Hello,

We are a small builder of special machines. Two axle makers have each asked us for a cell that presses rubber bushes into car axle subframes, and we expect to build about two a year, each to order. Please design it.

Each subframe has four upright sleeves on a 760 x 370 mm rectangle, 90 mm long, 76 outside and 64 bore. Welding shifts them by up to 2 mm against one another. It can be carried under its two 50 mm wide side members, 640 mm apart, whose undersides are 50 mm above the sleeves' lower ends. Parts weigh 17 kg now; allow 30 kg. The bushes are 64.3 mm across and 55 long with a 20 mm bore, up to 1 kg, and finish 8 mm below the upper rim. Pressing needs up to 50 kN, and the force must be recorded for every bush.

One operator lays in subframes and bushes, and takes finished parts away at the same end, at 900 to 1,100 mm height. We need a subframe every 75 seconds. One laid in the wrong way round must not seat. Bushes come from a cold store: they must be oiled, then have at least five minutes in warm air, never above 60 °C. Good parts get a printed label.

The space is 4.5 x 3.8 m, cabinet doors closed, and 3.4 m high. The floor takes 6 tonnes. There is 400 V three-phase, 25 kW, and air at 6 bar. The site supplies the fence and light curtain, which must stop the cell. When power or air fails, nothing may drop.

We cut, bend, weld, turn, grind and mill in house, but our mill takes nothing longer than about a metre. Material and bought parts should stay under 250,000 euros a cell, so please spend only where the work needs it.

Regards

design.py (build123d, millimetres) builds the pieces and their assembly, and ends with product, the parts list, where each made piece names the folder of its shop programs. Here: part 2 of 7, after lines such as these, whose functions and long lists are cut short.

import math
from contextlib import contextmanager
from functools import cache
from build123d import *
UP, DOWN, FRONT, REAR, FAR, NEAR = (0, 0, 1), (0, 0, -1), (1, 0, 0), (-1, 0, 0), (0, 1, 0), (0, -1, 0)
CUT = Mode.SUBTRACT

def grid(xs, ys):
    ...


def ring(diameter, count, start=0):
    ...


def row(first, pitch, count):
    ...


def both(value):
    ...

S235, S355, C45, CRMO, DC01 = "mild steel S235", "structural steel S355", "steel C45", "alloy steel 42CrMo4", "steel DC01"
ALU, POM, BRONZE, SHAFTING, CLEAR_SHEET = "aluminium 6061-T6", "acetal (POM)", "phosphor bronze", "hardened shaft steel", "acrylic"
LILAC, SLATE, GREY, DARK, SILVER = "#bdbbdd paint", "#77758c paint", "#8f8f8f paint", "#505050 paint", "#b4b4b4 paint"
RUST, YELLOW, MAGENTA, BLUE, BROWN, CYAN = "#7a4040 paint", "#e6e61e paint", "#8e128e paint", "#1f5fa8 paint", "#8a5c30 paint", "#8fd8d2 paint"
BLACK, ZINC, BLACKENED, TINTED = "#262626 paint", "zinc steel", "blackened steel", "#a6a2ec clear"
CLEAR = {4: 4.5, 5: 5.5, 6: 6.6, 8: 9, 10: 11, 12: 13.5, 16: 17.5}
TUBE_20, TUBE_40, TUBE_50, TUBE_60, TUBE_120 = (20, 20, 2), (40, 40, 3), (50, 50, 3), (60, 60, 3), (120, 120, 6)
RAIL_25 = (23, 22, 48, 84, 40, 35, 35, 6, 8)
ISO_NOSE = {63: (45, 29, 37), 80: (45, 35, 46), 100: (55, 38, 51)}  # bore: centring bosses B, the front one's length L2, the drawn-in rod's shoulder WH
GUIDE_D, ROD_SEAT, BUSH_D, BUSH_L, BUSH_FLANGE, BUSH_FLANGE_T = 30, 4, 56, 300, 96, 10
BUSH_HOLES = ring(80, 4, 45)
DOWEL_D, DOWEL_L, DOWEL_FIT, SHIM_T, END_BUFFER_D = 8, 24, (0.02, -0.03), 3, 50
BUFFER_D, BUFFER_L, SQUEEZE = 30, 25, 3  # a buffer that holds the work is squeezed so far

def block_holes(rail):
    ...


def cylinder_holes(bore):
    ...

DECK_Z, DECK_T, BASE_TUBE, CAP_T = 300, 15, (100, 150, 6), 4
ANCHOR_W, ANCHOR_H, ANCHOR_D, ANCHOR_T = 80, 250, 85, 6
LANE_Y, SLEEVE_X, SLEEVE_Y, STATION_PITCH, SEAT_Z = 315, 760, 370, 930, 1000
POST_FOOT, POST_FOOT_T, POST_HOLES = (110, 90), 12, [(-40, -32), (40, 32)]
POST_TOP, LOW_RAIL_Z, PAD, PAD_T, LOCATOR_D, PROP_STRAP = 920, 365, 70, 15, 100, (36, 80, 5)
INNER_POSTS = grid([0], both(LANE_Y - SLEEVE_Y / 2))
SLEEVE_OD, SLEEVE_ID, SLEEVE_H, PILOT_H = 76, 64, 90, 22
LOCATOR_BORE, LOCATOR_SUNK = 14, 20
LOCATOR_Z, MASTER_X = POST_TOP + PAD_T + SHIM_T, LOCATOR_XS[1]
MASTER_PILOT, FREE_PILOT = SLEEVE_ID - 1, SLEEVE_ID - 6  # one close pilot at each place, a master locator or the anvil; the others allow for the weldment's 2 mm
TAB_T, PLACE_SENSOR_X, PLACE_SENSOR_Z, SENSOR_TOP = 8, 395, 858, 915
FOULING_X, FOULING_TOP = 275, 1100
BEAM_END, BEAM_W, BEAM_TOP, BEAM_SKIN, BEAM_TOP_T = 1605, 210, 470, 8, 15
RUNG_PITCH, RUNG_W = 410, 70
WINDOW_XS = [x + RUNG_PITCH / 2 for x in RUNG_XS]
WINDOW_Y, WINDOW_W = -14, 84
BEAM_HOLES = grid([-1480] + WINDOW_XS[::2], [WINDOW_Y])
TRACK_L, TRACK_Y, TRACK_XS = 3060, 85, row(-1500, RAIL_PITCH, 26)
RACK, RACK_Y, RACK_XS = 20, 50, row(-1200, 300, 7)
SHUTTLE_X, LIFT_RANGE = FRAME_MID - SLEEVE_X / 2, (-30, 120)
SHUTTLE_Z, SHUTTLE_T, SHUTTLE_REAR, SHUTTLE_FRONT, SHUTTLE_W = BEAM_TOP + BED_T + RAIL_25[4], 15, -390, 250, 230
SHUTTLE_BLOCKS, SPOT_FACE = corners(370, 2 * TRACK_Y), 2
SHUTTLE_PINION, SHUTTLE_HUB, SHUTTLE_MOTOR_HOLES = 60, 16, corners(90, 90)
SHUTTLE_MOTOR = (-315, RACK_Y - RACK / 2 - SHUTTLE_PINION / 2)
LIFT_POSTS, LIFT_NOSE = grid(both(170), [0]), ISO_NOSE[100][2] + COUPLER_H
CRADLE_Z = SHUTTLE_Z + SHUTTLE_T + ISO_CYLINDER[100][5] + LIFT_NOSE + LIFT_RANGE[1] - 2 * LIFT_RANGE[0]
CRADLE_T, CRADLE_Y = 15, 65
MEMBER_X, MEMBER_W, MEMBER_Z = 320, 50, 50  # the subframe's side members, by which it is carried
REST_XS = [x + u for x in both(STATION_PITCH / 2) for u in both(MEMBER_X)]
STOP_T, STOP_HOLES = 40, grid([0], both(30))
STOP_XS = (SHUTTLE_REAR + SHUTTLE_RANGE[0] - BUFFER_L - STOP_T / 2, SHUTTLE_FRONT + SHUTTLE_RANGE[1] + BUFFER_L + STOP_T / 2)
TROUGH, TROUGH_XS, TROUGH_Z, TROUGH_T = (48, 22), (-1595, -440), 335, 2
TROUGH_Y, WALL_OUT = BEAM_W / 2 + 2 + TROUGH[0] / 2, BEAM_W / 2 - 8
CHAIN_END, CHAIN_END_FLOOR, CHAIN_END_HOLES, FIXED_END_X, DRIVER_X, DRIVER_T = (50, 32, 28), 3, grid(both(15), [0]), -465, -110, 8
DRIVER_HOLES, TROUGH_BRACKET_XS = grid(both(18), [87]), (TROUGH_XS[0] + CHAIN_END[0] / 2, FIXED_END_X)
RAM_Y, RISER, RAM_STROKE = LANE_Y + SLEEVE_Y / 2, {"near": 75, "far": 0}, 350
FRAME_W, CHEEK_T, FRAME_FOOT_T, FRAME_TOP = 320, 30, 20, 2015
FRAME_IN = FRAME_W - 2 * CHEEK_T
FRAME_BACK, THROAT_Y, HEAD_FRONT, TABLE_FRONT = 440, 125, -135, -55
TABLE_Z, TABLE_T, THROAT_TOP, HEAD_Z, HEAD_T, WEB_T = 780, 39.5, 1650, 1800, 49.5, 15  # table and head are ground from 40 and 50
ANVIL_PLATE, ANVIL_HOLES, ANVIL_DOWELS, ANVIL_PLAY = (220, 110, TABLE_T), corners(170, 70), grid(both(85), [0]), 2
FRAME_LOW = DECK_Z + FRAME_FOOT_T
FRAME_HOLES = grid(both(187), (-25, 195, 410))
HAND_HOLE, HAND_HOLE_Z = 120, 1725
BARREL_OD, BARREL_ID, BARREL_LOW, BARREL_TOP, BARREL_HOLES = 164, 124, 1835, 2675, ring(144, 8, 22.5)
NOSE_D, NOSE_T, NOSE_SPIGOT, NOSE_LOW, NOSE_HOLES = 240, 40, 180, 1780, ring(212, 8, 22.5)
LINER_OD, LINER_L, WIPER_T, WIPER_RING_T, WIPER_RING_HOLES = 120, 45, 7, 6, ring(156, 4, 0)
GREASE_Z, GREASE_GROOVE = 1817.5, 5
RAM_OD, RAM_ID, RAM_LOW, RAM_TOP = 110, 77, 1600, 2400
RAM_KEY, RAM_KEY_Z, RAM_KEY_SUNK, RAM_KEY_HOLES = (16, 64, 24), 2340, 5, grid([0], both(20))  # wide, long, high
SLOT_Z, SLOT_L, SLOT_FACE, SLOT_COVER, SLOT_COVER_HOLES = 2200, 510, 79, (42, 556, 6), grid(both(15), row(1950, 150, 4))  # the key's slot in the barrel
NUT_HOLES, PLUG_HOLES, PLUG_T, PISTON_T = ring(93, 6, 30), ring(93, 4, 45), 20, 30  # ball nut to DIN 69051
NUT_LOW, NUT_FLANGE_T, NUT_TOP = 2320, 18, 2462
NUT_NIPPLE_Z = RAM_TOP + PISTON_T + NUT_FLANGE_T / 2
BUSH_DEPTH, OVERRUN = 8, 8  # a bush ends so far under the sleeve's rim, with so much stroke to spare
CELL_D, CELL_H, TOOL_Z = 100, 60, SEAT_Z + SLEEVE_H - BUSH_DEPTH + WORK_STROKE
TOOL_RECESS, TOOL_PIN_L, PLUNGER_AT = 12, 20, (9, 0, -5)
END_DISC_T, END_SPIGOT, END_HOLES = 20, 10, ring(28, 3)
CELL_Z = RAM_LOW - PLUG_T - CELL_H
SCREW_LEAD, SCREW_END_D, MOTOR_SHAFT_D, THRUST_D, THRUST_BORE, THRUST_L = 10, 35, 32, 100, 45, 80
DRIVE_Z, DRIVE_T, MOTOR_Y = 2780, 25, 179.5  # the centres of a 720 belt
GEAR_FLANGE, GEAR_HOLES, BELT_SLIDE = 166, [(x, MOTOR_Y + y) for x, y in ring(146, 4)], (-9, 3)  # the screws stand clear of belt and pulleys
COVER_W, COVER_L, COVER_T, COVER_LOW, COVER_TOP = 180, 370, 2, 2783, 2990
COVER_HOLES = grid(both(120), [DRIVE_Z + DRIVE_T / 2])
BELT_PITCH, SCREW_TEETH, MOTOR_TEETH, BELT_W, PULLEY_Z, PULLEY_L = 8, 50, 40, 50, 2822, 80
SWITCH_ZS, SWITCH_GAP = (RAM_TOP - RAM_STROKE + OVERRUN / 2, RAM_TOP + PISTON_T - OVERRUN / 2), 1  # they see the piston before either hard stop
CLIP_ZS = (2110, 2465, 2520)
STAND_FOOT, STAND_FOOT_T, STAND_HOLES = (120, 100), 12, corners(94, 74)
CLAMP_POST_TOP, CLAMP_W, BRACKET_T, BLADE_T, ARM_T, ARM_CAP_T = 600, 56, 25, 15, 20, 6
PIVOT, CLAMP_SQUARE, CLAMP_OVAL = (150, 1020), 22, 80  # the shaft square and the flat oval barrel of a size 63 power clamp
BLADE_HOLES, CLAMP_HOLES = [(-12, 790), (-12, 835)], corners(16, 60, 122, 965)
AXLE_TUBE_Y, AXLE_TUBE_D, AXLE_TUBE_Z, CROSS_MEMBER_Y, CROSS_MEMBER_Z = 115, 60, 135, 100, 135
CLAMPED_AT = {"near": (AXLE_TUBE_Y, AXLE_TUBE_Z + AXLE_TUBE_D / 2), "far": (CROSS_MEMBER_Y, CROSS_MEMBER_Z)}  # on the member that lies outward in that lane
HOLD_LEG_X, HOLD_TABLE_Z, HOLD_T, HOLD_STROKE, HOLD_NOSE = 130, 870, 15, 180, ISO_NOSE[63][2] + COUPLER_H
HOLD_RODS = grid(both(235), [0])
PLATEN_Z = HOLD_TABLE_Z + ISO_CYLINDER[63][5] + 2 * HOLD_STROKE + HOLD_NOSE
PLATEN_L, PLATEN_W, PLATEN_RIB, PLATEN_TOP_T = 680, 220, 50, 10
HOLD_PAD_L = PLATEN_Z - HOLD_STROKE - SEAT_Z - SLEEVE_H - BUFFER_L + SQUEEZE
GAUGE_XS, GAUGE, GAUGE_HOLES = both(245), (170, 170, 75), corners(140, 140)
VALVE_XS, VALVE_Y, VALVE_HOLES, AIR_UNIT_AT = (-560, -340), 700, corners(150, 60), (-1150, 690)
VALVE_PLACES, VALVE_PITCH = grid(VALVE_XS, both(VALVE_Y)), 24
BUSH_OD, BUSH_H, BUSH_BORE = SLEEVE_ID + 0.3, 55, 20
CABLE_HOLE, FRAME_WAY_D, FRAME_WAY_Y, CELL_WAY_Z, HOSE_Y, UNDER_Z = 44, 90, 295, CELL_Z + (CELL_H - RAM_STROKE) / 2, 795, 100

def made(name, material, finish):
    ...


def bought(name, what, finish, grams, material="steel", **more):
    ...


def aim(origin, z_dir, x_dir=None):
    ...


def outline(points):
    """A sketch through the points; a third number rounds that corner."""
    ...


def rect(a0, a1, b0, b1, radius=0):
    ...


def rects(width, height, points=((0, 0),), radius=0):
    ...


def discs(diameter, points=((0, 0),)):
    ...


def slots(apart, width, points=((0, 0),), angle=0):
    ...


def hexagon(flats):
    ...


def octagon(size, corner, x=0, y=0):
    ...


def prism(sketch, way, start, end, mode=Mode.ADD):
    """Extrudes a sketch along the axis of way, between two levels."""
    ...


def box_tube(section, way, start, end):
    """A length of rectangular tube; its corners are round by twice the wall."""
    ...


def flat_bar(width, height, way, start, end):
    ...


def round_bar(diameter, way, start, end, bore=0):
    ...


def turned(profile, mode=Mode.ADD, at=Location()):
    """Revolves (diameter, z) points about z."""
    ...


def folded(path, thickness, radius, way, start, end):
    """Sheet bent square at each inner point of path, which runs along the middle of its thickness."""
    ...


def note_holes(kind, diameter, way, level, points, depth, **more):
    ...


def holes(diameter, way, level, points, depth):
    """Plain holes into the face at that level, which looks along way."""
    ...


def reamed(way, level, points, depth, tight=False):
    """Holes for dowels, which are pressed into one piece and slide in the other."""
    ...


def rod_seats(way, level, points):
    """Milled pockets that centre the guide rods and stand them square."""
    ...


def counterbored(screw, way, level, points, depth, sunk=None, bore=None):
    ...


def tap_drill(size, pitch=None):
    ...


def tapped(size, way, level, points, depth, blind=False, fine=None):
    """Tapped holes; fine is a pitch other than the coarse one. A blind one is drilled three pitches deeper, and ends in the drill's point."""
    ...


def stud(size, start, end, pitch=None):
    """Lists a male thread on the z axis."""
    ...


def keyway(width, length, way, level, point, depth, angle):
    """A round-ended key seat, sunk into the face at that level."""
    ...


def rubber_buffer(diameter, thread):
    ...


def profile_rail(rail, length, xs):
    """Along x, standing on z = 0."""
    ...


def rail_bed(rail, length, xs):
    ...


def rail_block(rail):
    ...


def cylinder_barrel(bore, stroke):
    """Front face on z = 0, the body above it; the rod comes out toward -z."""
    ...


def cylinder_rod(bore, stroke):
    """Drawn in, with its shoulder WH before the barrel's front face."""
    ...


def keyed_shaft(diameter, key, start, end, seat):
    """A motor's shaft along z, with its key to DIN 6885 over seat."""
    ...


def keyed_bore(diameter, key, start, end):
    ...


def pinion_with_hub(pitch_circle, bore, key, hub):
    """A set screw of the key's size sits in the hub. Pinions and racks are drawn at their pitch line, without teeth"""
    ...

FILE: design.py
@made("Anchor cheek", S235, LILAC)
def make_anchor_cheek():
    with BuildPart() as cheek:
        prism(outline([(0, 0, 14), (ANCHOR_D, 0), (ANCHOR_D, 60), (20, 170), (0, 170)]), FRONT, *both(CAP_T / 2))
    return cheek.part


# ---- Station frames


@made("Post foot", S235, GREY)
def make_post_foot():
    with BuildPart() as foot:
        prism(rects(*POST_FOOT, radius=6), UP, 0, POST_FOOT_T)
        holes(CLEAR[10], UP, POST_FOOT_T, POST_HOLES, POST_FOOT_T)
    return foot.part


@made("Station post", S235, GREY)
def make_station_post():
    with BuildPart() as post:
        box_tube(TUBE_40, UP, 0, POST_TOP - DECK_Z - POST_FOOT_T)
    return post.part


@made("Station prop", S235, GREY)
def make_station_prop():
    with BuildPart() as post:
        box_tube(TUBE_40, UP, 0, POST_TOP - DECK_Z - POST_FOOT_T - TUBE_40[1])
    return post.part


@made("Prop strap", S235, GREY)
def make_prop_strap():
    with BuildPart() as strap:
        prism(rects(*PROP_STRAP[:2], [(0, POST_TOP - TUBE_40[1] - 10)], 3), FAR, *both(PROP_STRAP[2] / 2))
    return strap.part


@made("Station top rail", S235, GREY)
def make_station_top_rail():
    with BuildPart() as rail:
        box_tube(TUBE_40, FRONT, *both((STATION_PITCH - TUBE_40[0]) / 2))
    return rail.part


@made("Station low rail", S235, GREY)
def make_station_low_rail():
    with BuildPart() as rail:
        box_tube(TUBE_40, FRONT, *both(STATION_PITCH / 4 - TUBE_40[0] / 2))
    return rail.part


@made("Locator pad", S235, GREY)
def make_locator_pad():
    with BuildPart() as pad:
        prism(rects(PAD, PAD, radius=6), UP, 0, PAD_T)
        tapped(10, UP, PAD_T, [(0, 0)], PAD_T)
    return pad.part


@made("Locator shim", S235, "steel")
def make_locator_shim():
    with BuildPart() as shim:  # ground to bring the four seats of a place level
        prism(discs(PAD), UP, -SHIM_T, 0)
        holes(CLEAR[10], UP, 0, [(0, 0)], SHIM_T)
    return shim.part


def locator(pilot):
    seat = SEAT_Z - LOCATOR_Z
    with BuildPart() as part:
        turned([(0, 0), (PAD, 0), (PAD, 23), (LOCATOR_D, 27), (LOCATOR_D, 43), (SLEEVE_OD + 2, 49), (SLEEVE_OD + 2, seat),
                (pilot, seat), (pilot, seat + 10), (pilot - 13, seat + PILOT_H), (0, seat + PILOT_H)])
        counterbored(10, UP, seat + PILOT_H, [(0, 0)], seat + PILOT_H, sunk=LOCATOR_SUNK, bore=LOCATOR_BORE)
    return part.part


@made("Locator", POM, "#d6d62a plastic")
def make_locator():
    return locator(FREE_PILOT)


@made("Master locator", POM, "#d6d62a plastic")
def make_master_locator():
    return locator(MASTER_PILOT)


@made("Fouling plate", S235, GREY)
def make_fouling_plate():
    """Stands under the bracket of a subframe that is laid in the wrong way round, so that it can't seat."""
    with BuildPart() as plate:
        half = [(20, POST_TOP - 35), (20, FOULING_TOP - 50), (50, FOULING_TOP - 20), (50, FOULING_TOP, 4)]
        prism(outline(half + [(-p[0], *p[1:]) for p in half[::-1]]), FAR, 0, TAB_T)
    return plate.part


@made("Sensor tab", S235, GREY)
def make_sensor_tab():
    with BuildPart() as tab:
        prism(rect(*both(15), PLACE_SENSOR_Z - 18, SENSOR_TOP, 3), FAR, 0, TAB_T)
        tapped(6, FAR, TAB_T, [(0, PLACE_SENSOR_Z)], TAB_T)
    return tab.part


@bought("Place sensor", "diffuse light sensor 24 V on its bracket, range 200, M8 plug", BLACK, 70, "PA6")
def make_place_sensor():
    with BuildPart() as sensor:  # looks up at the subframe's side member
        prism(rect(*both(12), PLACE_SENSOR_Z - 10, SENSOR_TOP, 3), FAR, 0, 4)
        prism(rect(*both(12), SENSOR_TOP - 40, SENSOR_TOP, 3), FAR, 4, 22)
        holes(CLEAR[6], FAR, 4, [(0, PLACE_SENSOR_Z)], 4)
    return sensor.part


@made("Locator spacer", S235, "steel")
def make_locator_spacer():
    with BuildPart() as spacer:  # takes the screw's preload off the acetal
        round_bar(LOCATOR_BORE, UP, 0, SEAT_Z + PILOT_H - LOCATOR_SUNK - LOCATOR_Z, bore=CLEAR[10])
    return spacer.part


# ---- Transfer


@made("Beam floor", S235, RUST)
def make_beam_floor():
    with BuildPart() as floor:
        prism(rects(2 * BEAM_END, BEAM_W), UP, 0, BEAM_SKIN)
        holes(CLEAR[10], UP, BEAM_SKIN, BEAM_HOLES, BEAM_SKIN)
    return floor.part


@made("Beam wall", S235, RUST)
def make_beam_wall():
    height = BEAM_TOP - BEAM_TOP_T - DECK_Z - BEAM_SKIN
    with BuildPart() as wall:
        prism(rect(*both(BEAM_END), 0, height), FAR, *both(BEAM_SKIN / 2))
        prism(rects(220, 36, grid(WINDOW_XS, [40]), 10), FAR, *both(BEAM_SKIN / 2), CUT)
    return wall.part


@made("Beam top", S235, RUST)
def make_beam_top():
    with BuildPart() as top:
        prism(rect(-BEAM_END, TRACK_L / 2 + 10, *both(BEAM_W / 2)), UP, -BEAM_TOP_T, 0)
        prism(rects(RUNG_PITCH - RUNG_W, WINDOW_W, grid(WINDOW_XS[:-1], [WINDOW_Y]), 10), UP, -BEAM_TOP_T, 0, CUT)
        prism(rects(220, WINDOW_W, grid((BEAM_HOLES[0][0], WINDOW_XS[-1]), [WINDOW_Y]), 10), UP, -BEAM_TOP_T, 0, CUT)
        tapped(6, UP, 0, grid(TRACK_XS, both(TRACK_Y)) + grid(RACK_XS, [RACK_Y]), BEAM_TOP_T)
        tapped(10, UP, 0, [(x + u, v) for x in STOP_XS for u, v in STOP_HOLES], BEAM_TOP_T)
    return top.part


@bought("Shuttle rail", "profile rail guide 25 x 3060 with two blocks", "#3c3c40 paint", 9800)
def make_shuttle_rail():
    return profile_rail(RAIL_25, TRACK_L, TRACK_XS)


@bought("Shuttle rail bed", "steel-filled epoxy bedding resin, 3050 x 23 x 2", GREY, 250, "epoxy resin")
def make_shuttle_rail_bed():
    return rail_bed(RAIL_25, TRACK_L, TRACK_XS)


@made("Chain trough", DC01, RUST)
def make_chain_trough():
    y, z = (TROUGH[0] - TROUGH_T) / 2, TROUGH_T / 2
    with BuildPart() as trough:
        folded([(-y, TROUGH[1]), (-y, z), (y, z), (y, TROUGH[1])], TROUGH_T, TROUGH_T, FRONT, *TROUGH_XS)
        holes(CLEAR[4], UP, TROUGH_T, [(x + u, v) for x in TROUGH_BRACKET_XS for u, v in CHAIN_END_HOLES], TROUGH_T)
    return trough.part


@made("Trough bracket", S235, RUST)
def make_trough_bracket():
    with BuildPart() as bracket:
        prism(rect(*both(CHAIN_END[0] / 2), WALL_OUT, TROUGH_Y + TROUGH[0] / 2), UP, -DRIVER_T, 0)
        tapped(4, UP, 0, [(x, TROUGH_Y) for x, _ in CHAIN_END_HOLES], DRIVER_T)
    return bracket.part


@made("Chain driver", S235, BLACK)
def make_chain_driver():
    with BuildPart() as driver:
        prism(rect(*both(30), 75, TROUGH_Y + CHAIN_END[1] / 2 + 2, 5), UP, 0, DRIVER_T)
        holes(CLEAR[6], UP, DRIVER_T, DRIVER_HOLES, DRIVER_T)
        tapped(4, UP, DRIVER_T, [(x, TROUGH_Y) for x, _ in CHAIN_END_HOLES], DRIVER_T)
    return driver.part


@bought("Energy chain end", "end bracket with strain relief, sold with its energy chain 32 x 24, R 100, 1600 long", BLACK, 60, "PA6")
def make_energy_chain_end():
    length, width, height = CHAIN_END
    with BuildPart() as end:
        prism(rects(length, width), UP, 0, height)
        prism(rects(length, width - 6), UP, CHAIN_END_FLOOR, height, CUT)
        holes(CLEAR[4], UP, CHAIN_END_FLOOR, CHAIN_END_HOLES, CHAIN_END_FLOOR)
    return end.part


@bought("Shuttle block", "profile rail guide 25 x 3060 with two blocks", "#3c3c40 paint", 510)
def make_shuttle_block():
    return rail_block(RAIL_25)


@bought("Shuttle rack", "rack and pinion set, module 2, 30 teeth, hardened", BLACKENED, 5600)
def make_shuttle_rack():
    with BuildPart() as rack:
        prism(rect(*both(RACK / 2), 0, RACK), FRONT, RACK_XS[0] - 30, RACK_XS[-1] + 30)
        counterbored(6, UP, RACK, grid(RACK_XS, [0]), RACK)
    return rack.part


@bought("Shuttle pinion", "rack and pinion set, module 2, 30 teeth, hardened", BLACKENED, 380)
def make_shuttle_pinion():
    return pinion_with_hub(SHUTTLE_PINION, 22, 6, SHUTTLE_HUB)


@made("Shuttle stop", S235, BLACKENED)
def make_shuttle_stop():
    with BuildPart() as stop:
        flat_bar(STOP_T, 70, FAR, *both(45))
        counterbored(10, UP, 35, STOP_HOLES, 70, sunk=22)
        tapped(10, FRONT, STOP_T / 2, [(0, SHUTTLE_Z + SHUTTLE_T / 2 - BEAM_TOP - 35)], 24, blind=True)
    return stop.part


def shuttle_block_holes():
    return [(x + u, y + v) for x, y in SHUTTLE_BLOCKS for u, v in block_holes(RAIL_25)]


def shuttle_motor_holes():
    return [(SHUTTLE_MOTOR[0] + u, SHUTTLE_MOTOR[1] + v) for u, v in SHUTTLE_MOTOR_HOLES]


@made("Shuttle plate", S235, BLACK)
def make_shuttle_plate():
    with BuildPart() as plate:
        prism(rect(SHUTTLE_REAR, SHUTTLE_FRONT, *both(SHUTTLE_W / 2), 10), UP, 0, SHUTTLE_T)
        holes(80.5, UP, SHUTTLE_T, [SHUTTLE_MOTOR], SHUTTLE_T)
        holes(ISO_NOSE[100][0] + 0.5, UP, SHUTTLE_T, [(0, 0)], SHUTTLE_T)
        for screw, points in ((8, shuttle_motor_holes()), (10, cylinder_holes(100)), (12, LIFT_POSTS)):
            holes(CLEAR[screw], UP, SHUTTLE_T, points, SHUTTLE_T)
        counterbored(6, UP, SHUTTLE_T, shuttle_block_holes(), SHUTTLE_T, sunk=SPOT_FACE)
        tapped(6, UP, SHUTTLE_T, [(DRIVER_X + x, hand * y) for hand in both(1) for x, y in DRIVER_HOLES], SHUTTLE_T)
        rod_seats(UP, SHUTTLE_T, LIFT_POSTS)
    return plate.part


SHUTTLE_SERVO = "servo gearmotor 400 V 1.5 kW, 15:1, with brake and absolute encoder"


@bought("Shuttle motor", SHUTTLE_SERVO, BLACK, 11500)
def make_shuttle_motor():
    with BuildPart() as motor:
        prism(discs(80), UP, -10, 0)
        prism(rects(112, 112, radius=8), UP, 0, 18)
        prism(discs(100), UP, 18, 95)
        prism(octagon(104, 12), UP, 95, 255)
        prism(discs(84), UP, 255, 295)
        prism(discs(26, [(0, 230)]), FRONT, -75, -50)  # hybrid socket
        turned([(0, -10), (22.1, -10), (22.1, 20), (60.1, 20), (60.1, 60), (0, 60)], CUT)
        tapped(8, DOWN, 0, SHUTTLE_MOTOR_HOLES, 18)
    return motor.part


@bought("Shuttle motor shaft", SHUTTLE_SERVO, "steel", 900)
def make_shuttle_motor_shaft():
    tip = BEAM_TOP + 2 - SHUTTLE_Z - SHUTTLE_T
    with BuildPart() as shaft:
        keyed_shaft(22, 6, tip, 20.05, (tip, tip + RACK))
        prism(discs(60), UP, 20.05, 59.95)
    return shaft.part


SHUTTLE_CYLINDER = "pneumatic cylinder ISO 15552, 100 x 150, female rod end, with end locks, check valves and reed switches"


@bought("Shuttle lift barrel", SHUTTLE_CYLINDER, GREY, 5200, "aluminium")
def make_shuttle_lift_barrel():
    return cylinder_barrel(100, LIFT_RANGE[1] - LIFT_RANGE[0])


@bought("Shuttle lift rod", SHUTTLE_CYLINDER, "chrome", 1500)
def make_shuttle_lift_rod():
    return cylinder_rod(100, LIFT_RANGE[1] - LIFT_RANGE[0])


@made("Lift post", SHAFTING, "steel")
def make_lift_post():
    with BuildPart() as post:
        round_bar(GUIDE_D, UP, 0, CRADLE_Z + LIFT_RANGE[1] - BUSH_FLANGE_T - SHUTTLE_Z - SHUTTLE_T + ROD_SEAT)
        tapped(12, DOWN, 0, [(0, 0)], 24, blind=True)
    return post.part


@made("Cradle plate", S235, GREY)
def make_cradle_plate():
    with BuildPart() as plate:
        prism(rects(440, 2 * CRADLE_Y + 50, radius=10), UP, 0, CRADLE_T)
        holes(GUIDE_D + 4, UP, CRADLE_T, LIFT_POSTS, CRADLE_T)
        holes(CLEAR[12], UP, CRADLE_T, [(0, 0)], CRADLE_T)
        tapped(6, UP, CRADLE_T, [(x + u, y + v) for x, y in LIFT_POSTS for u, v in BUSH_HOLES], CRADLE_T)
    return plate.part


@made("Cradle tube", S235, GREY)
def make_cradle_tube():
    with BuildPart() as tube:
        box_tube(TUBE_40, FRONT, *both(REST_XS[-1] + 40))
    return tube.part


@made("Cradle rest", S235, GREY)
def make_cradle_rest():
    seat, gap = SEAT_Z + MEMBER_Z - CRADLE_Z - CRADLE_T - TUBE_40[1], MEMBER_W / 2 + 1
    half = [(22, 0), (22, seat - 45), (gap + 12, seat - 20), (gap + 12, seat + 16), (gap + 6, seat + 16), (gap, seat + 6), (gap, seat)]
    with BuildPart() as rest:
        prism(outline(half + [(-x, z) for x, z in half[::-1]]), FAR, *both(4))
    return rest.part


# ---- C-frames


@made("Frame foot", S355, LILAC)
def make_frame_foot():
    with BuildPart() as foot:
        prism(rect(*both(210), TABLE_FRONT, FRAME_BACK + 5, 8), UP, 0, FRAME_FOOT_T)
        holes(CLEAR[12], UP, FRAME_FOOT_T, FRAME_HOLES, FRAME_FOOT_T)
        holes(FRAME_WAY_D, UP, FRAME_FOOT_T, [(0, FRAME_WAY_Y)], FRAME_FOOT_T)
    return foot.part


@made("Frame riser", S235, LILAC)
def make_frame_riser():
    with BuildPart() as riser:
        flat_bar(RISER["near"], RISER["near"], FAR, TABLE_FRONT, FRAME_BACK + 5)
        holes(CLEAR[12], UP, RISER["near"] / 2, [(17, y) for x, y in FRAME_HOLES if x > 0], RISER["near"])
    return riser.part


@made("Frame cheek", S355, LILAC)
def make_frame_cheek():
    with BuildPart() as cheek:
        prism(outline([(TABLE_FRONT, FRAME_LOW), (FRAME_BACK, FRAME_LOW), (FRAME_BACK, FRAME_TOP), (-45, FRAME_TOP), (HEAD_FRONT, 1885), (HEAD_FRONT, THROAT_TOP),
                       (THROAT_Y, THROAT_TOP, 40), (THROAT_Y, TABLE_Z, 25), (TABLE_FRONT, TABLE_Z)]), FRONT, *both(CHEEK_T / 2))
    return cheek.part


@made("Frame throat plate", S355, CYAN)
def make_frame_throat_plate():
    with BuildPart() as plate:
        prism(rect(*both(FRAME_IN / 2), FRAME_LOW, FRAME_TOP), FAR, THROAT_Y, THROAT_Y + WEB_T)
        holes(25, NEAR, THROAT_Y, [(0, CELL_WAY_Z)], WEB_T)
    return plate.part


@made("Frame back plate", S355, LILAC)
def make_frame_back_plate():
    with BuildPart() as plate:
        prism(rect(*both(FRAME_IN / 2), FRAME_LOW, FRAME_TOP - WEB_T), FAR, FRAME_BACK - WEB_T, FRAME_BACK)
        holes(HAND_HOLE, FAR, FRAME_BACK, [(0, HAND_HOLE_Z)], WEB_T)
    return plate.part


@made("Frame top plate", S355, LILAC)
def make_frame_top_plate():
    with BuildPart() as plate:
        prism(rect(*both(FRAME_IN / 2), THROAT_Y + WEB_T, FRAME_BACK), UP, FRAME_TOP - WEB_T, FRAME_TOP)
        holes(HAND_HOLE, UP, FRAME_TOP, [(0, 305)], WEB_T)
    return plate.part


@made("Frame apron", S355, LILAC)
def make_frame_apron():
    with BuildPart() as plate:
        prism(rect(*both(FRAME_IN / 2), FRAME_LOW, TABLE_Z - TABLE_T), FAR, TABLE_FRONT + 10, TABLE_FRONT + 10 + WEB_T)
    return plate.part


@made("Frame brow", S355, LILAC)
def make_frame_brow():
    with BuildPart() as plate:
        prism(rect(*both(FRAME_IN / 2), THROAT_TOP, HEAD_Z - HEAD_T), FAR, HEAD_FRONT, HEAD_FRONT + WEB_T)
    return plate.part


@made("Frame table", S355, LILAC)
def make_frame_table():
    middle = (THROAT_Y + TABLE_FRONT) / 2
    with BuildPart() as table:
        flat_bar(THROAT_Y - TABLE_FRONT, TABLE_T, FRONT, *both(FRAME_IN / 2))
        tapped(10, UP, TABLE_T / 2, [(x, y - middle) for x, y in ANVIL_HOLES], TABLE_T)
        reamed(UP, TABLE_T / 2, [(x, y - middle) for x, y in ANVIL_DOWELS], TABLE_T, tight=True)
    return table.part


@made("Frame head", S355, LILAC)
def make_frame_head():
    with BuildPart() as head:
        prism(rect(*both(FRAME_IN / 2), HEAD_FRONT, THROAT_Y), UP, -HEAD_T, 0)
        holes(NOSE_SPIGOT + 0.4, UP, 0, [(0, 0)], HEAD_T)  # the welded frame is too tall for the mill, so it is bored first, with room to shrink
        tapped(12, UP, 0, NOSE_HOLES, 24, blind=True)
    return head.part


@made("Anvil plate", C45, BLACKENED)
def make_anvil_plate():
    """It is ground to height, shifted until the anvil runs true to the ram, clamped, and then dowelled in place; its dowel holes are made beforehand here"""
    length, width, thickness = ANVIL_PLATE
    with BuildPart() as plate:
        flat_bar(width, thickness, FRONT, *both(length / 2))
        tapped(24, UP, thickness / 2, [(0, 0)], thickness)
        holes(10 + 2 * ANVIL_PLAY, UP, thickness / 2, ANVIL_HOLES, thickness)
        reamed(UP, thickness / 2, ANVIL_DOWELS, thickness)
    return plate.part


def anvil(height):
    """Backs up the sleeve; its pilot leaves room for the bush."""
    with BuildPart() as part:
        turned([(0, -32), (20, -32), (24, -30), (24, -6), (19, -6), (19, 0), (100, 0), (100, height - 40), (SLEEVE_OD + 8, height - 25), (SLEEVE_OD + 8, height),
                (MASTER_PILOT, height, 0.5), (MASTER_PILOT, height + 10), (50, height + PILOT_H), (0, height + PILOT_H)])
        stud(24, -32, -6)
        holes(12, FRONT, 50, [(0, 40)], 100)  # for the tommy bar
    return part.part


@made("Near anvil", CRMO, BLACKENED)
def make_near_anvil():
    return anvil(SEAT_Z - TABLE_Z - ANVIL_PLATE[2] - RISER["near"])


@made("Far anvil", CRMO, BLACKENED)
def make_far_anvil():
    return anvil(SEAT_Z - TABLE_Z - ANVIL_PLATE[2] - RISER["far"])


# ---- Press cylinder


@made("Nose flange", C45, DARK)
def make_nose_flange():
    top, seat = HEAD_Z + NOSE_T - NOSE_LOW, BARREL_LOW - NOSE_LOW
    shoulder, lip = HEAD_Z - NOSE_LOW, WIPER_T + LINER_L
    with BuildPart() as flange:
        turned([(LINER_OD + 2, 0), (NOSE_SPIGOT - 2.1, 0), (NOSE_SPIGOT - 0.1, 1), (NOSE_SPIGOT - 0.1, shoulder), (NOSE_D, shoulder), (NOSE_D, top - 2), (NOSE_D - 4, top),
                (BARREL_OD + 2.2, top), (BARREL_OD + 0.2, top - 1), (BARREL_OD + 0.2, seat), (RAM_OD + 4, seat), (RAM_OD + 4, lip), (LINER_OD, lip), (LINER_OD, 1)])
        holes(CLEAR[12], UP, top, NOSE_HOLES, NOSE_T)
        counterbored(10, DOWN, 0, BARREL_HOLES, seat, sunk=shoulder)
        tapped(6, DOWN, 0, WIPER_RING_HOLES, 14, blind=True)
        holes(tap_drill(8), NEAR, -NOSE_D / 2, [(0, GREASE_Z - NOSE_LOW)], (NOSE_D - LINER_OD) / 2 + 0.5)  # grease way to the liner
        tapped(8, NEAR, -NOSE_D / 2, [(0, GREASE_Z - NOSE_LOW)], 10, blind=True)
    return flange.part


@made("Ram liner", BRONZE, "bronze")
def make_ram_liner():
    bore, outside = RAM_OD + 0.18, LINER_OD + 0.09  # pressing it in takes half of the ram's play
    z, root = GREASE_Z - NOSE_LOW - WIPER_T, outside - 3
    low, high = (z + v for v in both(GREASE_GROOVE / 2))
    with BuildPart() as liner:
        turned([(bore + 2, 0), (outside, 0), (outside, low), (root, low), (root, high), (outside, high), (outside, LINER_L - 1), (outside - 2, LINER_L),
                (bore + 2, LINER_L), (bore, LINER_L - 1), (bore, 1)])
        for way in (FRONT, REAR, FAR, NEAR):
            holes(3, way, sum(way) * root / 2, [(0, z)], 4)
    return liner.part


@bought("Ram wiper", "rod wiper 110 x 120 x 7", "black rubber", 20, "rubber NBR")
def make_ram_wiper():
    with BuildPart() as wiper:
        turned([(RAM_OD, 0), (LINER_OD, 0), (LINER_OD, WIPER_T), (RAM_OD + 3, WIPER_T), (RAM_OD, 2)])
    return wiper.part


@made("Wiper ring", S235, BLACKENED)
def make_wiper_ring():
    with BuildPart() as retainer:
        prism(discs(NOSE_SPIGOT - 4), UP, -WIPER_RING_T, 0)
        holes(RAM_OD + 2, UP, 0, [(0, 0)], WIPER_RING_T)
        holes(CLEAR[6], UP, 0, WIPER_RING_HOLES, WIPER_RING_T)
    return retainer.part


@made("Ram key", BRONZE, "bronze")
def make_ram_key():
    """Takes the screw's torque, in the greased slot of the barrel."""
    width, length, height = RAM_KEY
    with BuildPart() as key:
        flat_bar(height, width - 0.1, UP, *both(length / 2))
        counterbored(6, REAR, -height / 2, RAM_KEY_HOLES, height)
    return key.part

@made("Slot cover", S235, DARK)
def make_slot_cover():
    width, length, thickness = SLOT_COVER
    with BuildPart() as cover:
        prism(slots(length - width, width, [(0, SLOT_Z)], 90), FRONT, -thickness, 0)
        holes(CLEAR[5], FRONT, 0, SLOT_COVER_HOLES, thickness)
        tapped(16, FRONT, 0, [(0, NUT_NIPPLE_Z)], thickness, fine=1.5)
    return cover.part


@bought("Breather", "breather plug M16 x 1.5 with sintered filter", "brass", 25, "brass")
def make_breather():
    with BuildPart() as plug:  # with the ram up, the ball nut's grease nipple lies behind it
        turned([(8, -SLOT_COVER[2]), (16, -SLOT_COVER[2]), (16, 10, 2), (0, 10), (0, 6), (8, 6)])
        prism(hexagon(19), UP, 0, 5)
        prism(discs(8), UP, 0, 5, CUT)
        stud(16, -SLOT_COVER[2], 0, pitch=1.5)
    return plug.part


@made("Press barrel", S355, DARK)
def make_press_barrel():
    length = BARREL_TOP - BARREL_LOW
    with BuildPart() as barrel:
        round_bar(BARREL_OD, UP, 0, length, bore=BARREL_ID)
        tapped(10, DOWN, 0, BARREL_HOLES, 24, blind=True)
        tapped(10, UP, length, BARREL_HOLES, 24, blind=True)
        tapped(12, FRONT, BARREL_OD / 2, [(0, z - BARREL_LOW) for z in SWITCH_ZS], (BARREL_OD - BARREL_ID) / 2 + 0.5, fine=1)
        tapped(6, FRONT, BARREL_OD / 2, [(0, z - BARREL_LOW) for z in CLIP_ZS], 9, blind=True)  # for cable clips
        middle = (0, SLOT_Z - BARREL_LOW)
        keyway(SLOT_COVER[0] + 4, SLOT_COVER[1] + 4, REAR, -BARREL_OD / 2, middle, BARREL_OD / 2 - SLOT_FACE, 90)
        keyway(RAM_KEY[0], SLOT_L, REAR, -SLOT_FACE, middle, SLOT_FACE - BARREL_ID / 2 + 1.5, 90)
        tapped(5, REAR, -SLOT_FACE, [(y, z - BARREL_LOW) for y, z in SLOT_COVER_HOLES], 9, blind=True)
    return barrel.part


@bought("Ram limit switch", "inductive switch M12 x 1, 24 V, sees all metals at 3 mm, with lock nut and plug", BLACK, 40)
def make_ram_limit_switch():
    tip = SWITCH_GAP - (BARREL_OD - BARREL_ID) / 2
    with BuildPart() as switch:
        turned([(0, tip), (12, tip), (12, 16), (9, 16), (9, 24), (0, 24)])
        prism(hexagon(17), UP, 0, 5)
        stud(12, tip, 0, pitch=1)
    return switch.part


@made("Ram", C45, "chrome")
def make_ram():
    length = RAM_TOP - RAM_LOW
    with BuildPart() as ram:
        round_bar(RAM_OD, UP, 0, length, bore=RAM_ID)
        keyway(RAM_KEY[0], RAM_KEY[0] + RAM_KEY[1], REAR, -RAM_OD / 2, (0, RAM_KEY_Z - RAM_LOW), RAM_KEY_SUNK, 90)
        tapped(6, REAR, RAM_KEY_SUNK - RAM_OD / 2, [(y, RAM_KEY_Z - RAM_LOW + z) for y, z in RAM_KEY_HOLES], (RAM_OD - RAM_ID) / 2 - RAM_KEY_SUNK + 0.5)
        tapped(8, DOWN, 0, PLUG_HOLES, 20, blind=True)
        tapped(8, UP, length, NUT_HOLES, 20, blind=True)
    return ram.part


@made("Ram plug", C45, BLACKENED)
def make_ram_plug():
    with BuildPart() as plug:
        turned([(0, -PLUG_T), (RAM_OD - 2.2, -PLUG_T), (RAM_OD - 0.2, 1 - PLUG_T), (RAM_OD - 0.2, 0), (RAM_ID - 0.3, 0), (RAM_ID - 0.3, 14), (RAM_ID - 2.3, 15), (0, 15)])
        tapped(24, DOWN, -PLUG_T, [(0, 0)], PLUG_T + 15)
        counterbored(8, DOWN, -PLUG_T, PLUG_HOLES, PLUG_T, sunk=10)
    return plug.part


@made("Ram piston", BRONZE, "bronze")
def make_ram_piston():
    outside = BARREL_ID - 0.15
    with BuildPart() as piston:
        turned([(75.1, 0), (outside - 2, 0), (outside, 1), (outside, PISTON_T - 1), (outside - 2, PISTON_T), (77.1, PISTON_T), (75.1, PISTON_T - 1)])
        holes(CLEAR[8], UP, PISTON_T, NUT_HOLES, PISTON_T)
    return piston.part


BALL_SCREW = "ball screw 50 x 10 with flanged nut, ends machined"


@bought("Ball screw", BALL_SCREW, "steel", 14500)
def make_ball_screw():
    low, bearing, top = NUT_LOW - RAM_STROKE, DRIVE_Z - THRUST_L, PULLEY_Z + PULLEY_L
    with BuildPart() as screw:
        turned([(0, low - 8), (END_SPIGOT - 0.05, low - 8), (END_SPIGOT - 0.05, low), (50, low), (50, NUT_TOP), (70, NUT_TOP), (70, NUT_TOP + 15), (56, NUT_TOP + 15), (56, bearing), (THRUST_BORE, bearing),
                (THRUST_BORE, PULLEY_Z - 18), (44, PULLEY_Z - 18), (44, PULLEY_Z), (0, PULLEY_Z)])
        keyed_shaft(SCREW_END_D, 10, PULLEY_Z, top, (PULLEY_Z + 5, top - 20))
        stud(THRUST_BORE, PULLEY_Z - 18, DRIVE_Z - 2, pitch=1.5)
        tapped(8, DOWN, low, END_HOLES, 20)
    return screw.part


@bought("Ball nut", BALL_SCREW, "steel", 3000)
def make_ball_nut():
    flange = RAM_TOP + PISTON_T
    with BuildPart() as nut:
        turned([(50.1, NUT_LOW), (75, NUT_LOW), (75, flange), (110, flange), (110, flange + NUT_FLANGE_T), (72, flange + NUT_FLANGE_T), (72, NUT_TOP), (50.1, NUT_TOP)])
        holes(CLEAR[8], UP, flange + NUT_FLANGE_T, NUT_HOLES, NUT_FLANGE_T)
        tapped(8, REAR, -55, [(0, NUT_NIPPLE_Z)], 9)  # its grease port
    return nut.part


@made("Screw end disc", BRONZE, "bronze")
def make_screw_end_disc():
    with BuildPart() as disc:
        turned([(0, -END_DISC_T), (RAM_ID - 2.6, -END_DISC_T), (RAM_ID - 0.6, 1 - END_DISC_T), (RAM_ID - 0.6, 0), (0, 0)])
        holes(END_SPIGOT, UP, 0, [(0, 0)], END_DISC_T)
        holes(CLEAR[8], UP, 0, END_HOLES, END_DISC_T)
    return disc.part


@made("Thrust housing", C45, DARK)
def make_thrust_housing():
    length = DRIVE_Z - BARREL_TOP
    with BuildPart() as housing:
        turned([(84, -8), (BARREL_ID - 2.1, -8), (BARREL_ID - 0.1, -7), (BARREL_ID - 0.1, 0), (BARREL_OD, 0), (BARREL_OD, length), (THRUST_D + 2, length),
                (THRUST_D, length - 1), (THRUST_D, length - THRUST_L), (84, length - THRUST_L)])
        holes(CLEAR[10], UP, length, BARREL_HOLES, length)
    return housing.part


THRUST_SET = "angular contact thrust bearing set 45 x 100 x 80, preloaded"


@bought("Thrust bearing outer", THRUST_SET, "steel", 1900)
def make_thrust_bearing_outer():
    with BuildPart() as outer:
        turned([(76, 0), (THRUST_D, 0), (THRUST_D, THRUST_L), (76, THRUST_L), (76, THRUST_L - 8), (82, THRUST_L - 8), (82, 8), (76, 8)])
    return outer.part


@bought("Thrust bearing inner", THRUST_SET, "steel", 1400)
def make_thrust_bearing_inner():
    with BuildPart() as inner:
        turned([(THRUST_BORE, 0), (68, 0), (68, 8.05), (81.9, 8.05), (81.9, THRUST_L - 8.05), (68, THRUST_L - 8.05), (68, THRUST_L), (THRUST_BORE, THRUST_L)])
    return inner.part


@bought("Screw locknut", "precision locknut M45 x 1.5", BLACKENED, 330)
def make_screw_locknut():
    with BuildPart() as nut:
        round_bar(68, UP, 0, 22, bore=THRUST_BORE)
        prism(rects(7, 7, ring(68, 4)), UP, 0, 22, CUT)
        note_holes("tapped", THRUST_BORE, UP, 22, [(0, 0)], 22, pitch=1.5)
    return nut.part


@made("Drive plate", S355, DARK)
def make_drive_plate():
    width, length = COVER_W - 2 * COVER_T - 0.6, COVER_L - 2 * COVER_T - 0.6
    with BuildPart() as plate:
        prism(rects(width, length, [(0, MOTOR_Y / 2)], 14), UP, 0, DRIVE_T)
        holes(84, UP, DRIVE_T, [(0, 0)], DRIVE_T)
        holes(CLEAR[10], UP, DRIVE_T, BARREL_HOLES, DRIVE_T)
        travel, shift = BELT_SLIDE[1] - BELT_SLIDE[0], sum(BELT_SLIDE) / 2  # the motor slides in to take the belt, and out to tension it
        screw_slots = [(x, y + shift) for x, y in GEAR_HOLES]
        prism(slots(travel, 91, [(0, MOTOR_Y + shift)], 90), UP, 0, DRIVE_T, CUT)
        prism(slots(travel, CLEAR[10], screw_slots, 90), UP, 0, DRIVE_T, CUT)
        note_holes("slot", CLEAR[10], UP, DRIVE_T, screw_slots, DRIVE_T, apart=travel)
        for way in (FRONT, REAR):
            tapped(5, way, sum(way) * width / 2, [(MOTOR_Y / 2 + y, z - DRIVE_Z) for y, z in COVER_HOLES], 10, blind=True)
    return plate.part


PRESS_SERVO = "servo gearmotor 400 V 5 kW, 19 N m at low speed and 16 at 3000 rpm, planetary 4:1, with brake and absolute encoder"


@bought("Press motor", PRESS_SERVO, DARK, 34000)
def make_press_motor():
    with BuildPart() as motor:
        turned([(0, 8), (90, 8), (90, -22), (118, -22), (118, -120), (100, -130), (100, -170), (112, -175), (112, -195), (0, -195)])
        prism(discs(GEAR_FLANGE), UP, -22, 0)
        prism(octagon(134, 12), UP, -225, -195)
        prism(octagon(134, 12), UP, -255, -229)
        prism(octagon(128, 16), UP, -580, -195)
        prism(octagon(112, 20), UP, -660, -580)
        prism(discs(34, [(0, -540)]), FAR, 60, 95)  # hybrid socket
        turned([(0, 8), (32.1, 8), (32.1, -30), (80.1, -30), (80.1, -90), (0, -90)], CUT)
        tapped(10, UP, 0, [(x, y - MOTOR_Y) for x, y in GEAR_HOLES], 22)
    return motor.part


@bought("Press motor shaft", PRESS_SERVO, "steel", 3000)
def make_press_motor_shaft():
    seat = PULLEY_Z - DRIVE_Z
    with BuildPart() as shaft:
        keyed_shaft(MOTOR_SHAFT_D, 10, -30.05, seat + PULLEY_L, (seat + 5, seat + PULLEY_L - 20))
        prism(discs(80), UP, -89.95, -30.05)
        prism(discs(40), UP, 12, seat)
    return shaft.part


def pulley_diameter(teeth):
    """Over the tips of an 8M pulley."""
    return round(teeth * BELT_PITCH / math.pi - 1.4, 1)


def pulley(teeth, bore):
    tips, face = pulley_diameter(teeth), BELT_W + 4
    with BuildPart() as part:
        prism(discs(tips), UP, 2, 2 + face)
        prism(discs(5, ring(tips - 2, teeth)), UP, 2, 2 + face, CUT)
        for z in (0, 2 + face):
            prism(discs(tips + 10), UP, z, z + 2)
        prism(discs(70), UP, face + 4, PULLEY_L)
        keyed_bore(bore, 10, 0, PULLEY_L)
        tapped(8, REAR, -35, [(0, PULLEY_L - 10)], 35.6 - bore / 2)
    return part.part


@bought("Screw pulley", "toothed pulley 8M-50, 50 teeth, bore 35 with keyway", BLACKENED, 4800)
def make_screw_pulley():
    return pulley(SCREW_TEETH, SCREW_END_D)


@bought("Motor pulley", "toothed pulley 8M-50, 40 teeth, bore 32 with keyway", BLACKENED, 3200)
def make_motor_pulley():
    return pulley(MOTOR_TEETH, MOTOR_SHAFT_D)


def loop(first, second, apart):
    """The outline round two circles, on the origin and at (0, apart)."""
    lean = math.asin((first - second) / 2 / apart)
    with BuildSketch() as sketch:
        with BuildLine():
            ends = [[(side * d / 2 * math.cos(lean), y + d / 2 * math.sin(lean)) for side in both(1)] for d, y in ((first, 0), (second, apart))]
            ThreePointArc(ends[0][0], (0, -first / 2), ends[0][1])
            ThreePointArc(ends[1][0], (0, apart + second / 2), ends[1][1])
            Line(ends[0][0], ends[1][0])
            Line(ends[0][1], ends[1][1])
        make_face()
    return sketch.sketch


@bought("Press belt", "high-torque toothed belt 720-8M, 50 wide", "black rubber", 210, "rubber CR")
def make_press_belt():
    large, small = pulley_diameter(SCREW_TEETH), pulley_diameter(MOTOR_TEETH)
    with BuildPart() as belt:
        prism(loop(large + 5, small + 5, MOTOR_Y), UP, 0, BELT_W)
        prism(loop(large, small, MOTOR_Y), UP, 0, BELT_W, CUT)
    return belt.part


@made("Belt cover side", DC01, DARK)
def make_belt_cover_side():
    x, y = (COVER_W - COVER_T) / 2, (COVER_L - COVER_T) / 2
    with BuildPart() as cover:
        folded([(0, -y), (x, -y), (x, y), (0, y)], COVER_T, 10, UP, COVER_LOW, COVER_TOP - COVER_T)
        holes(CLEAR[5], FRONT, COVER_W / 2, COVER_HOLES, COVER_T)
    return cover.part


@made("Belt cover top", DC01, DARK)
def make_belt_cover_top():
    with BuildPart() as top:
        prism(rects(COVER_W, COVER_L, radius=10 + COVER_T), UP, -COVER_T, 0)
    return top.part


@bought("Load cell", "load cell 100 kN, M24 stud and socket, 0.5%", "stainless steel", 3200)
def make_load_cell():
    with BuildPart() as cell:
        turned([(0, 0), (CELL_D - 20, 0), (CELL_D, 6), (CELL_D, CELL_H), (24, CELL_H), (24, CELL_H + 28), (0, CELL_H + 28)])
        stud(24, CELL_H + 28, CELL_H)
        tapped(24, DOWN, 0, [(0, 0)], 34)
    return cell.part


def press_tool(length):
    """Bears on the bush's outer shell and follows it into the sleeve; the recess clears its rubber and core."""
    nose = BUSH_DEPTH + OVERRUN + 4
    with BuildPart() as tool:
        turned([(0, TOOL_RECESS), (48, TOOL_RECESS, 1), (48, 0), (SLEEVE_ID - 3, 0), (SLEEVE_ID - 2, 0.5), (SLEEVE_ID - 2, nose), (SLEEVE_OD - 2, nose + 10), (SLEEVE_OD - 2, length),
                (19, length), (19, length + 6), (24, length + 6), (24, length + 28), (20, length + 30), (0, length + 30)])
        stud(24, length + 30, length + 6)
        holes(10, FRONT, SLEEVE_OD / 2 - 1, [(0, 50)], SLEEVE_OD - 2)  # for the tommy bar
        tapped(12, DOWN, TOOL_RECESS, [(0, 0)], 19, blind=True)
    return tool.part


@made("Tool pin", CRMO, BLACKENED)
def make_tool_pin():
    """Takes the bush from the loader by its bore, and carries it square into the sleeve."""
    pin, top = BUSH_BORE - 0.2, TOOL_RECESS + 16
    with BuildPart() as part:
        turned([(0, -TOOL_PIN_L), (10, -TOOL_PIN_L), (pin, 8 - TOOL_PIN_L), (pin, TOOL_RECESS), (9.4, TOOL_RECESS), (9.4, TOOL_RECESS + 3), (12, TOOL_RECESS + 3),
                (12, top - 1), (10, top), (0, top)])
        stud(12, top, TOOL_RECESS + 3)
        tapped(8, FRONT, pin / 2, [PLUNGER_AT[1:]], pin)
    return part.part


@bought("Ball plunger", "ball plunger M8 x 16, 50 N, with thread lock", BLACKENED, 4)
def make_ball_plunger():
    with BuildPart() as plunger:  # its ball keeps the bush on the pin
        prism(discs(8), UP, -16, 0)
        with Locations((0, 0, -0.75)):
            Sphere(2.25)
        prism(hexagon(4), UP, -16, -12, CUT)
        stud(8, 0, -16)
    return plunger.part


@made("Near press tool", CRMO, BLACKENED)
def make_near_press_tool():
    return press_tool(CELL_Z + RISER["near"] - TOOL_Z)


@made("Far press tool", CRMO, BLACKENED)
def make_far_press_tool():
    return press_tool(CELL_Z + RISER["far"] - TOOL_Z)


# ---- Lever clamps


@made("Hold-down foot", S235, MAGENTA)
@made("Clamp foot", S235, GREY)
def make_stand_foot():
    with BuildPart() as foot:
        prism(rects(*STAND_FOOT, radius=6), UP, 0, STAND_FOOT_T)
        holes(CLEAR[10], UP, STAND_FOOT_T, STAND_HOLES, STAND_FOOT_T)
    return foot.part


@made("Clamp post", S235, GREY)
def make_clamp_post():
    with BuildPart() as post:
        box_tube(TUBE_60, UP, DECK_Z + STAND_FOOT_T, CLAMP_POST_TOP - STAND_FOOT_T)
    return post.part


@made("Clamp post cap", S235, BLUE)
def make_clamp_post_cap():
    with BuildPart() as cap:
        prism(rect(-40, 45, -45, 65, 6), UP, -STAND_FOOT_T, 0)
    return cap.part


@made("Clamp bracket", S235, BLUE)
def make_clamp_bracket():
    with BuildPart() as bracket:
        prism(outline([(-38, CLAMP_POST_TOP), (58, CLAMP_POST_TOP), (58, 640), (16, 700, 30), (16, 855, 5), (-38, 855, 5)]), FRONT, CLAMP_W / 2 - BRACKET_T, CLAMP_W / 2)
        tapped(10, FRONT, CLAMP_W / 2, BLADE_HOLES, BRACKET_T)
    return bracket.part


@made("Clamp blade", S235, GREY)
def make_clamp_blade():
    face = CLAMP_W / 2 + BLADE_T
    with BuildPart() as blade:
        prism(outline([(-38, 770, 5), (14, 770, 5), (30, 830, 20), (140, 925, 10), (140, 1010, 10), (70, 1040, 20), (-38, 885, 20)]), FRONT, CLAMP_W / 2, face)
        holes(44, FRONT, face, [(18, 890), (70, 965)], BLADE_T)
        holes(CLEAR[10], FRONT, face, BLADE_HOLES, BLADE_T)
        holes(CLEAR[8], FRONT, face, CLAMP_HOLES, BLADE_T)
    return blade.part


POWER_CLAMP = "pneumatic power clamp cylinder with toggle, bore 63, 90 degrees, with sensors"


@bought("Power clamp", POWER_CLAMP, MAGENTA, 3400, "aluminium")
def make_power_clamp():
    y, z = PIVOT
    with BuildPart() as clamp:
        prism(outline([(105, 915), (205, 915), (205, z + 10, 10), (y + 20, z + 42, 20), (105, z + 42, 20)]), FRONT, *both(CLAMP_W / 2))
        prism(discs(50, [(0, 165)]), UP, 895, 915)
        prism(slots(CLAMP_OVAL - CLAMP_W, CLAMP_W, [(0, 165)], 90), UP, 745, 895)
        turned([(0, -18), (44.1, -18), (44.1, 18), (30.1, 18), (30.1, CLAMP_W / 2), (0, CLAMP_W / 2)], CUT, aim((0, y, z), REAR))
        tapped(8, FRONT, CLAMP_W / 2, CLAMP_HOLES, 18)
    return clamp.part


@bought("Power clamp shaft", POWER_CLAMP, "steel", 600)
def make_power_clamp_shaft():
    shoulder = CLAMP_W / 2 + 2
    with BuildPart() as shaft:
        turned([(0, -17.95), (44, -17.95), (44, 17.95), (30, 17.95), (30, shoulder), (0, shoulder)])
        prism(rects(CLAMP_SQUARE, CLAMP_SQUARE, radius=2), UP, shoulder, shoulder + ARM_T - 0.5)
        tapped(12, UP, shoulder + ARM_T - 0.5, [(0, 0)], 24)
    return shaft.part


def clamp_tip(lane):
    """Where the arm carries its buffer, which gives about 500 N once the toggle has shut."""
    y, z = CLAMPED_AT[lane]
    return y - SLEEVE_Y / 2, SEAT_Z + z + BUFFER_L - SQUEEZE


def clamp_arm(lane):
    (y, z), (tip, pad), top = PIVOT, clamp_tip(lane), 1222
    with BuildPart() as arm:
        prism(outline([(y + 5, z - 48, 24), (y + 48, z - 5, 24), (10, top, 25), (tip - 18, top, 5), (tip - 18, pad), (tip + 18, pad), (tip + 18, top - 30, 2),
                       (-10, top - 30, 15), (y - 38, z - 5)]), FRONT, -ARM_T, 0)
        prism(rects(CLAMP_SQUARE + 0.2, CLAMP_SQUARE + 0.2, [PIVOT], 1.5), FRONT, -ARM_T, 0, CUT)
        tapped(8, DOWN, pad, [(-ARM_T / 2, tip)], 20, blind=True)
    return arm.part


@made("Near clamp arm", S355, BROWN)
def make_near_clamp_arm():
    return clamp_arm("near")


@made("Far clamp arm", S355, BROWN)
def make_far_clamp_arm():
    return clamp_arm("far")


@made("Arm cap", S355, BLACKENED)
def make_arm_cap():
    with BuildPart() as cap:
        prism(discs(38), UP, 0, ARM_CAP_T)
        holes(CLEAR[12], UP, ARM_CAP_T, [(0, 0)], ARM_CAP_T)
    return cap.part


# ---- Hold-down


@made("Hold-down leg", S235, MAGENTA)
def make_hold_down_leg():
    with BuildPart() as leg:
        box_tube(TUBE_60, UP, DECK_Z + STAND_FOOT_T, HOLD_TABLE_Z - HOLD_T)
    return leg.part


@made("Hold-down table", S235, MAGENTA)
def make_hold_down_table():
    with BuildPart() as table:
        prism(rects(570, 120, radius=20), UP, -HOLD_T, 0)
        holes(GUIDE_D + 4, UP, 0, HOLD_RODS, HOLD_T)
        holes(ISO_NOSE[63][0] + 0.5, UP, 0, [(0, 0)], HOLD_T)
        holes(CLEAR[8], UP, 0, cylinder_holes(63), HOLD_T)
        tapped(6, UP, 0, [(x + u, y + v) for x, y in HOLD_RODS for u, v in BUSH_HOLES], HOLD_T)
    return table.part


HOLD_CYLINDER = "pneumatic cylinder ISO 15552, 63 x 180, female rod end, with end lock, check valves and reed switches"


@bought("Hold-down barrel", HOLD_CYLINDER, MAGENTA, 2400, "aluminium")
def make_hold_down_barrel():
    return cylinder_barrel(63, HOLD_STROKE)


@bought("Hold-down rod", HOLD_CYLINDER, "chrome", 900)
def make_hold_down_rod():
    return cylinder_rod(63, HOLD_STROKE)


@made("Hold-down guide", SHAFTING, "steel")
def make_hold_down_guide():
    with BuildPart() as rod:
        round_bar(GUIDE_D, UP, HOLD_TABLE_Z - 30 - PLATEN_Z, ROD_SEAT)
        tapped(12, UP, ROD_SEAT, [(0, 0)], 24, blind=True)
    return rod.part


@made("Platen", S235, MAGENTA)
def make_platen():
    quarter = [(PLATEN_L / 2, PLATEN_W / 2, 10), (90, PLATEN_W / 2, 20), (50, 165, 20)]
    half = quarter + [(-x, y, r) for x, y, r in quarter[::-1]]
    with BuildPart() as platen:
        prism(outline(half + [(x, -y, r) for x, y, r in half[::-1]]), UP, 0, HOLD_T)
        holes(CLEAR[12], UP, HOLD_T, HOLD_RODS, HOLD_T)
        holes(CLEAR[10], UP, HOLD_T, INNER_POSTS + [(0, 0)], HOLD_T)
        rod_seats(DOWN, 0, HOLD_RODS)
    return platen.part


@made("Platen rib", S235, MAGENTA)
def make_platen_rib():
    with BuildPart() as rib:
        prism(rect(*both(PLATEN_L / 2 - 20), 0, PLATEN_RIB), FAR, *both(PLATEN_TOP_T / 2))
        prism(slots(70, 24, grid(row(-240, 120, 5), [PLATEN_RIB / 2])), FAR, *both(PLATEN_TOP_T / 2), CUT)
    return rib.part


@made("Platen top", S235, MAGENTA)
def make_platen_top():
    with BuildPart() as top:
        prism(rects(PLATEN_L, PLATEN_W - 20, radius=10), UP, 0, PLATEN_TOP_T)
        holes(50, UP, PLATEN_TOP_T, HOLD_RODS + [(0, 0)], PLATEN_TOP_T)
        tapped(6, UP, PLATEN_TOP_T, [(x + u, v) for x in GAUGE_XS for u, v in GAUGE_HOLES], PLATEN_TOP_T)
    return top.part


@made("Hold-down pad", C45, MAGENTA)
def make_hold_down_pad():
    with BuildPart() as pad:
        turned([(0, 0), (SLEEVE_OD - 4, 0), (SLEEVE_OD - 2, 1), (SLEEVE_OD - 2, 15), (44, 30), (44, HOLD_PAD_L), (0, HOLD_PAD_L)])
        tapped(10, UP, HOLD_PAD_L, [(0, 0)], 20, blind=True)
        tapped(12, DOWN, 0, [(0, 0)], 28, blind=True)
    return pad.part


@bought("Hold-down buffer", "rubber buffer 75 x 25 with M12 stud", "black rubber", 200, "rubber NR")
def make_hold_down_buffer():
    return rubber_buffer(75, 12)


@bought("Part sensor head", "laser profile sensor 24 V 8 W, checks the part and its seating", MAGENTA, 1800, "aluminium")
def make_part_sensor_head():
    length, width, height = GAUGE
    with BuildPart() as head:
        prism(rects(length - 50, width - 10, radius=6), UP, 0, height)
        for z in (0, 32, height - 12):
            prism(rects(length - 44 * bool(z), width, radius=8), UP, z, z + 12)
        holes(CLEAR[6], UP, 12, GAUGE_HOLES, 12)
    return head.part


@bought("Valve bank", "solenoid valve bank, five 5/2 valves, 24 V, fieldbus plug, 16 inputs, G1/2 supply", SILVER, 2200, "aluminium")
def make_valve_bank():
    with BuildPart() as bank:
        prism(rects(170, 90, radius=4), UP, 0, 12)
        prism(rects(126, 90), UP, 12, 35)
        prism(rects(20, 110, grid(row(-2 * VALVE_PITCH, VALVE_PITCH, 5), [0]), 2), UP, 35, 75)
        holes(CLEAR[6], UP, 12, VALVE_HOLES, 12)
    return bank.part


@bought("Air service unit", "filter, regulator 6 bar and safety dump valve 24 V, G1/2, on its foot", SILVER, 2400, "aluminium")
def make_air_service_unit():
    with BuildPart() as unit:
        prism(rects(170, 90, radius=4), UP, 0, 12)
        prism(rect(*both(55), 36, 42), UP, 12, 190)
        prism(rects(130, 72, radius=6), UP, 150, 210)
        prism(discs(48, [(0, 0)]), UP, 50, 260)
        holes(CLEAR[6], UP, 12, VALVE_HOLES, 12)
    return unit.part


# ---- The work: subframes and bushes, which the customer supplies
SUBFRAME = "axle subframe, the workpiece"


@bought("Held subframe side", SUBFRAME, "#5c145c paint", 3900, prop=True)
@bought("Subframe side", SUBFRAME, "#1c3050 paint", 3900, prop=True)
def make_subframe_side():
    inner, reach = MEMBER_X - MEMBER_W / 2, SLEEVE_X / 2 - MEMBER_X
    sleeves = grid([SLEEVE_X / 2], both(SLEEVE_Y / 2))
    with BuildPart() as side:
        prism(rect(inner, inner + MEMBER_W, MEMBER_Z, MEMBER_Z + 60, 12), FAR, *both(SLEEVE_Y / 2 - 35))
        for hand in both(1):
            prism(outline([(MEMBER_X + x, hand * y) for x, y in ((-20, 125), (20, 115), (reach + 22, 160), (reach - 15, 212), (-20, 160))]), UP, 48, SLEEVE_H - 4)
        prism(discs(SLEEVE_OD, sleeves), UP, 0, SLEEVE_H)
        holes(SLEEVE_ID, UP, SLEEVE_H, sleeves, SLEEVE_H)
    return side.part


@bought("Held subframe tube", SUBFRAME, MAGENTA, 3200, prop=True)
@bought("Subframe tube", SUBFRAME, "#2f9a96 paint", 3200, prop=True)
def make_subframe_tube():
    end, low = MEMBER_X - MEMBER_W / 2, MEMBER_Z + 30
    with BuildPart() as tube:
        with BuildLine(Plane.XZ) as path:
            FilletPolyline((-end, low), (-end + 60, low), (-120, AXLE_TUBE_Z), (120, AXLE_TUBE_Z), (end - 60, low), (end, low), radius=150)
        with BuildSketch(Plane.YZ.offset(-end)):
            with Locations((0, low)):
                Circle(AXLE_TUBE_D / 2)
        sweep(path=path.line)
    return tube.part


@bought("Held subframe cross member", SUBFRAME, MAGENTA, 4800, prop=True)
@bought("Subframe cross member", SUBFRAME, "#d9a828 paint", 4800, prop=True)
def make_subframe_cross_member():
    end = MEMBER_X - MEMBER_W / 2
    half = [(end, MEMBER_Z + 5), (end, MEMBER_Z + 45), (175, 165, 20), (110, 165, 20), (75, CROSS_MEMBER_Z, 20)]
    with BuildPart() as member:
        prism(outline([(150, 45, 30)] + half + [(-p[0], *p[1:]) for p in half[::-1]] + [(-150, 45, 30)]), FAR, *both(18))
        holes(26, FAR, 18, grid((-190, -110, 0, 110, 190), [95]), 36)
    return member.part
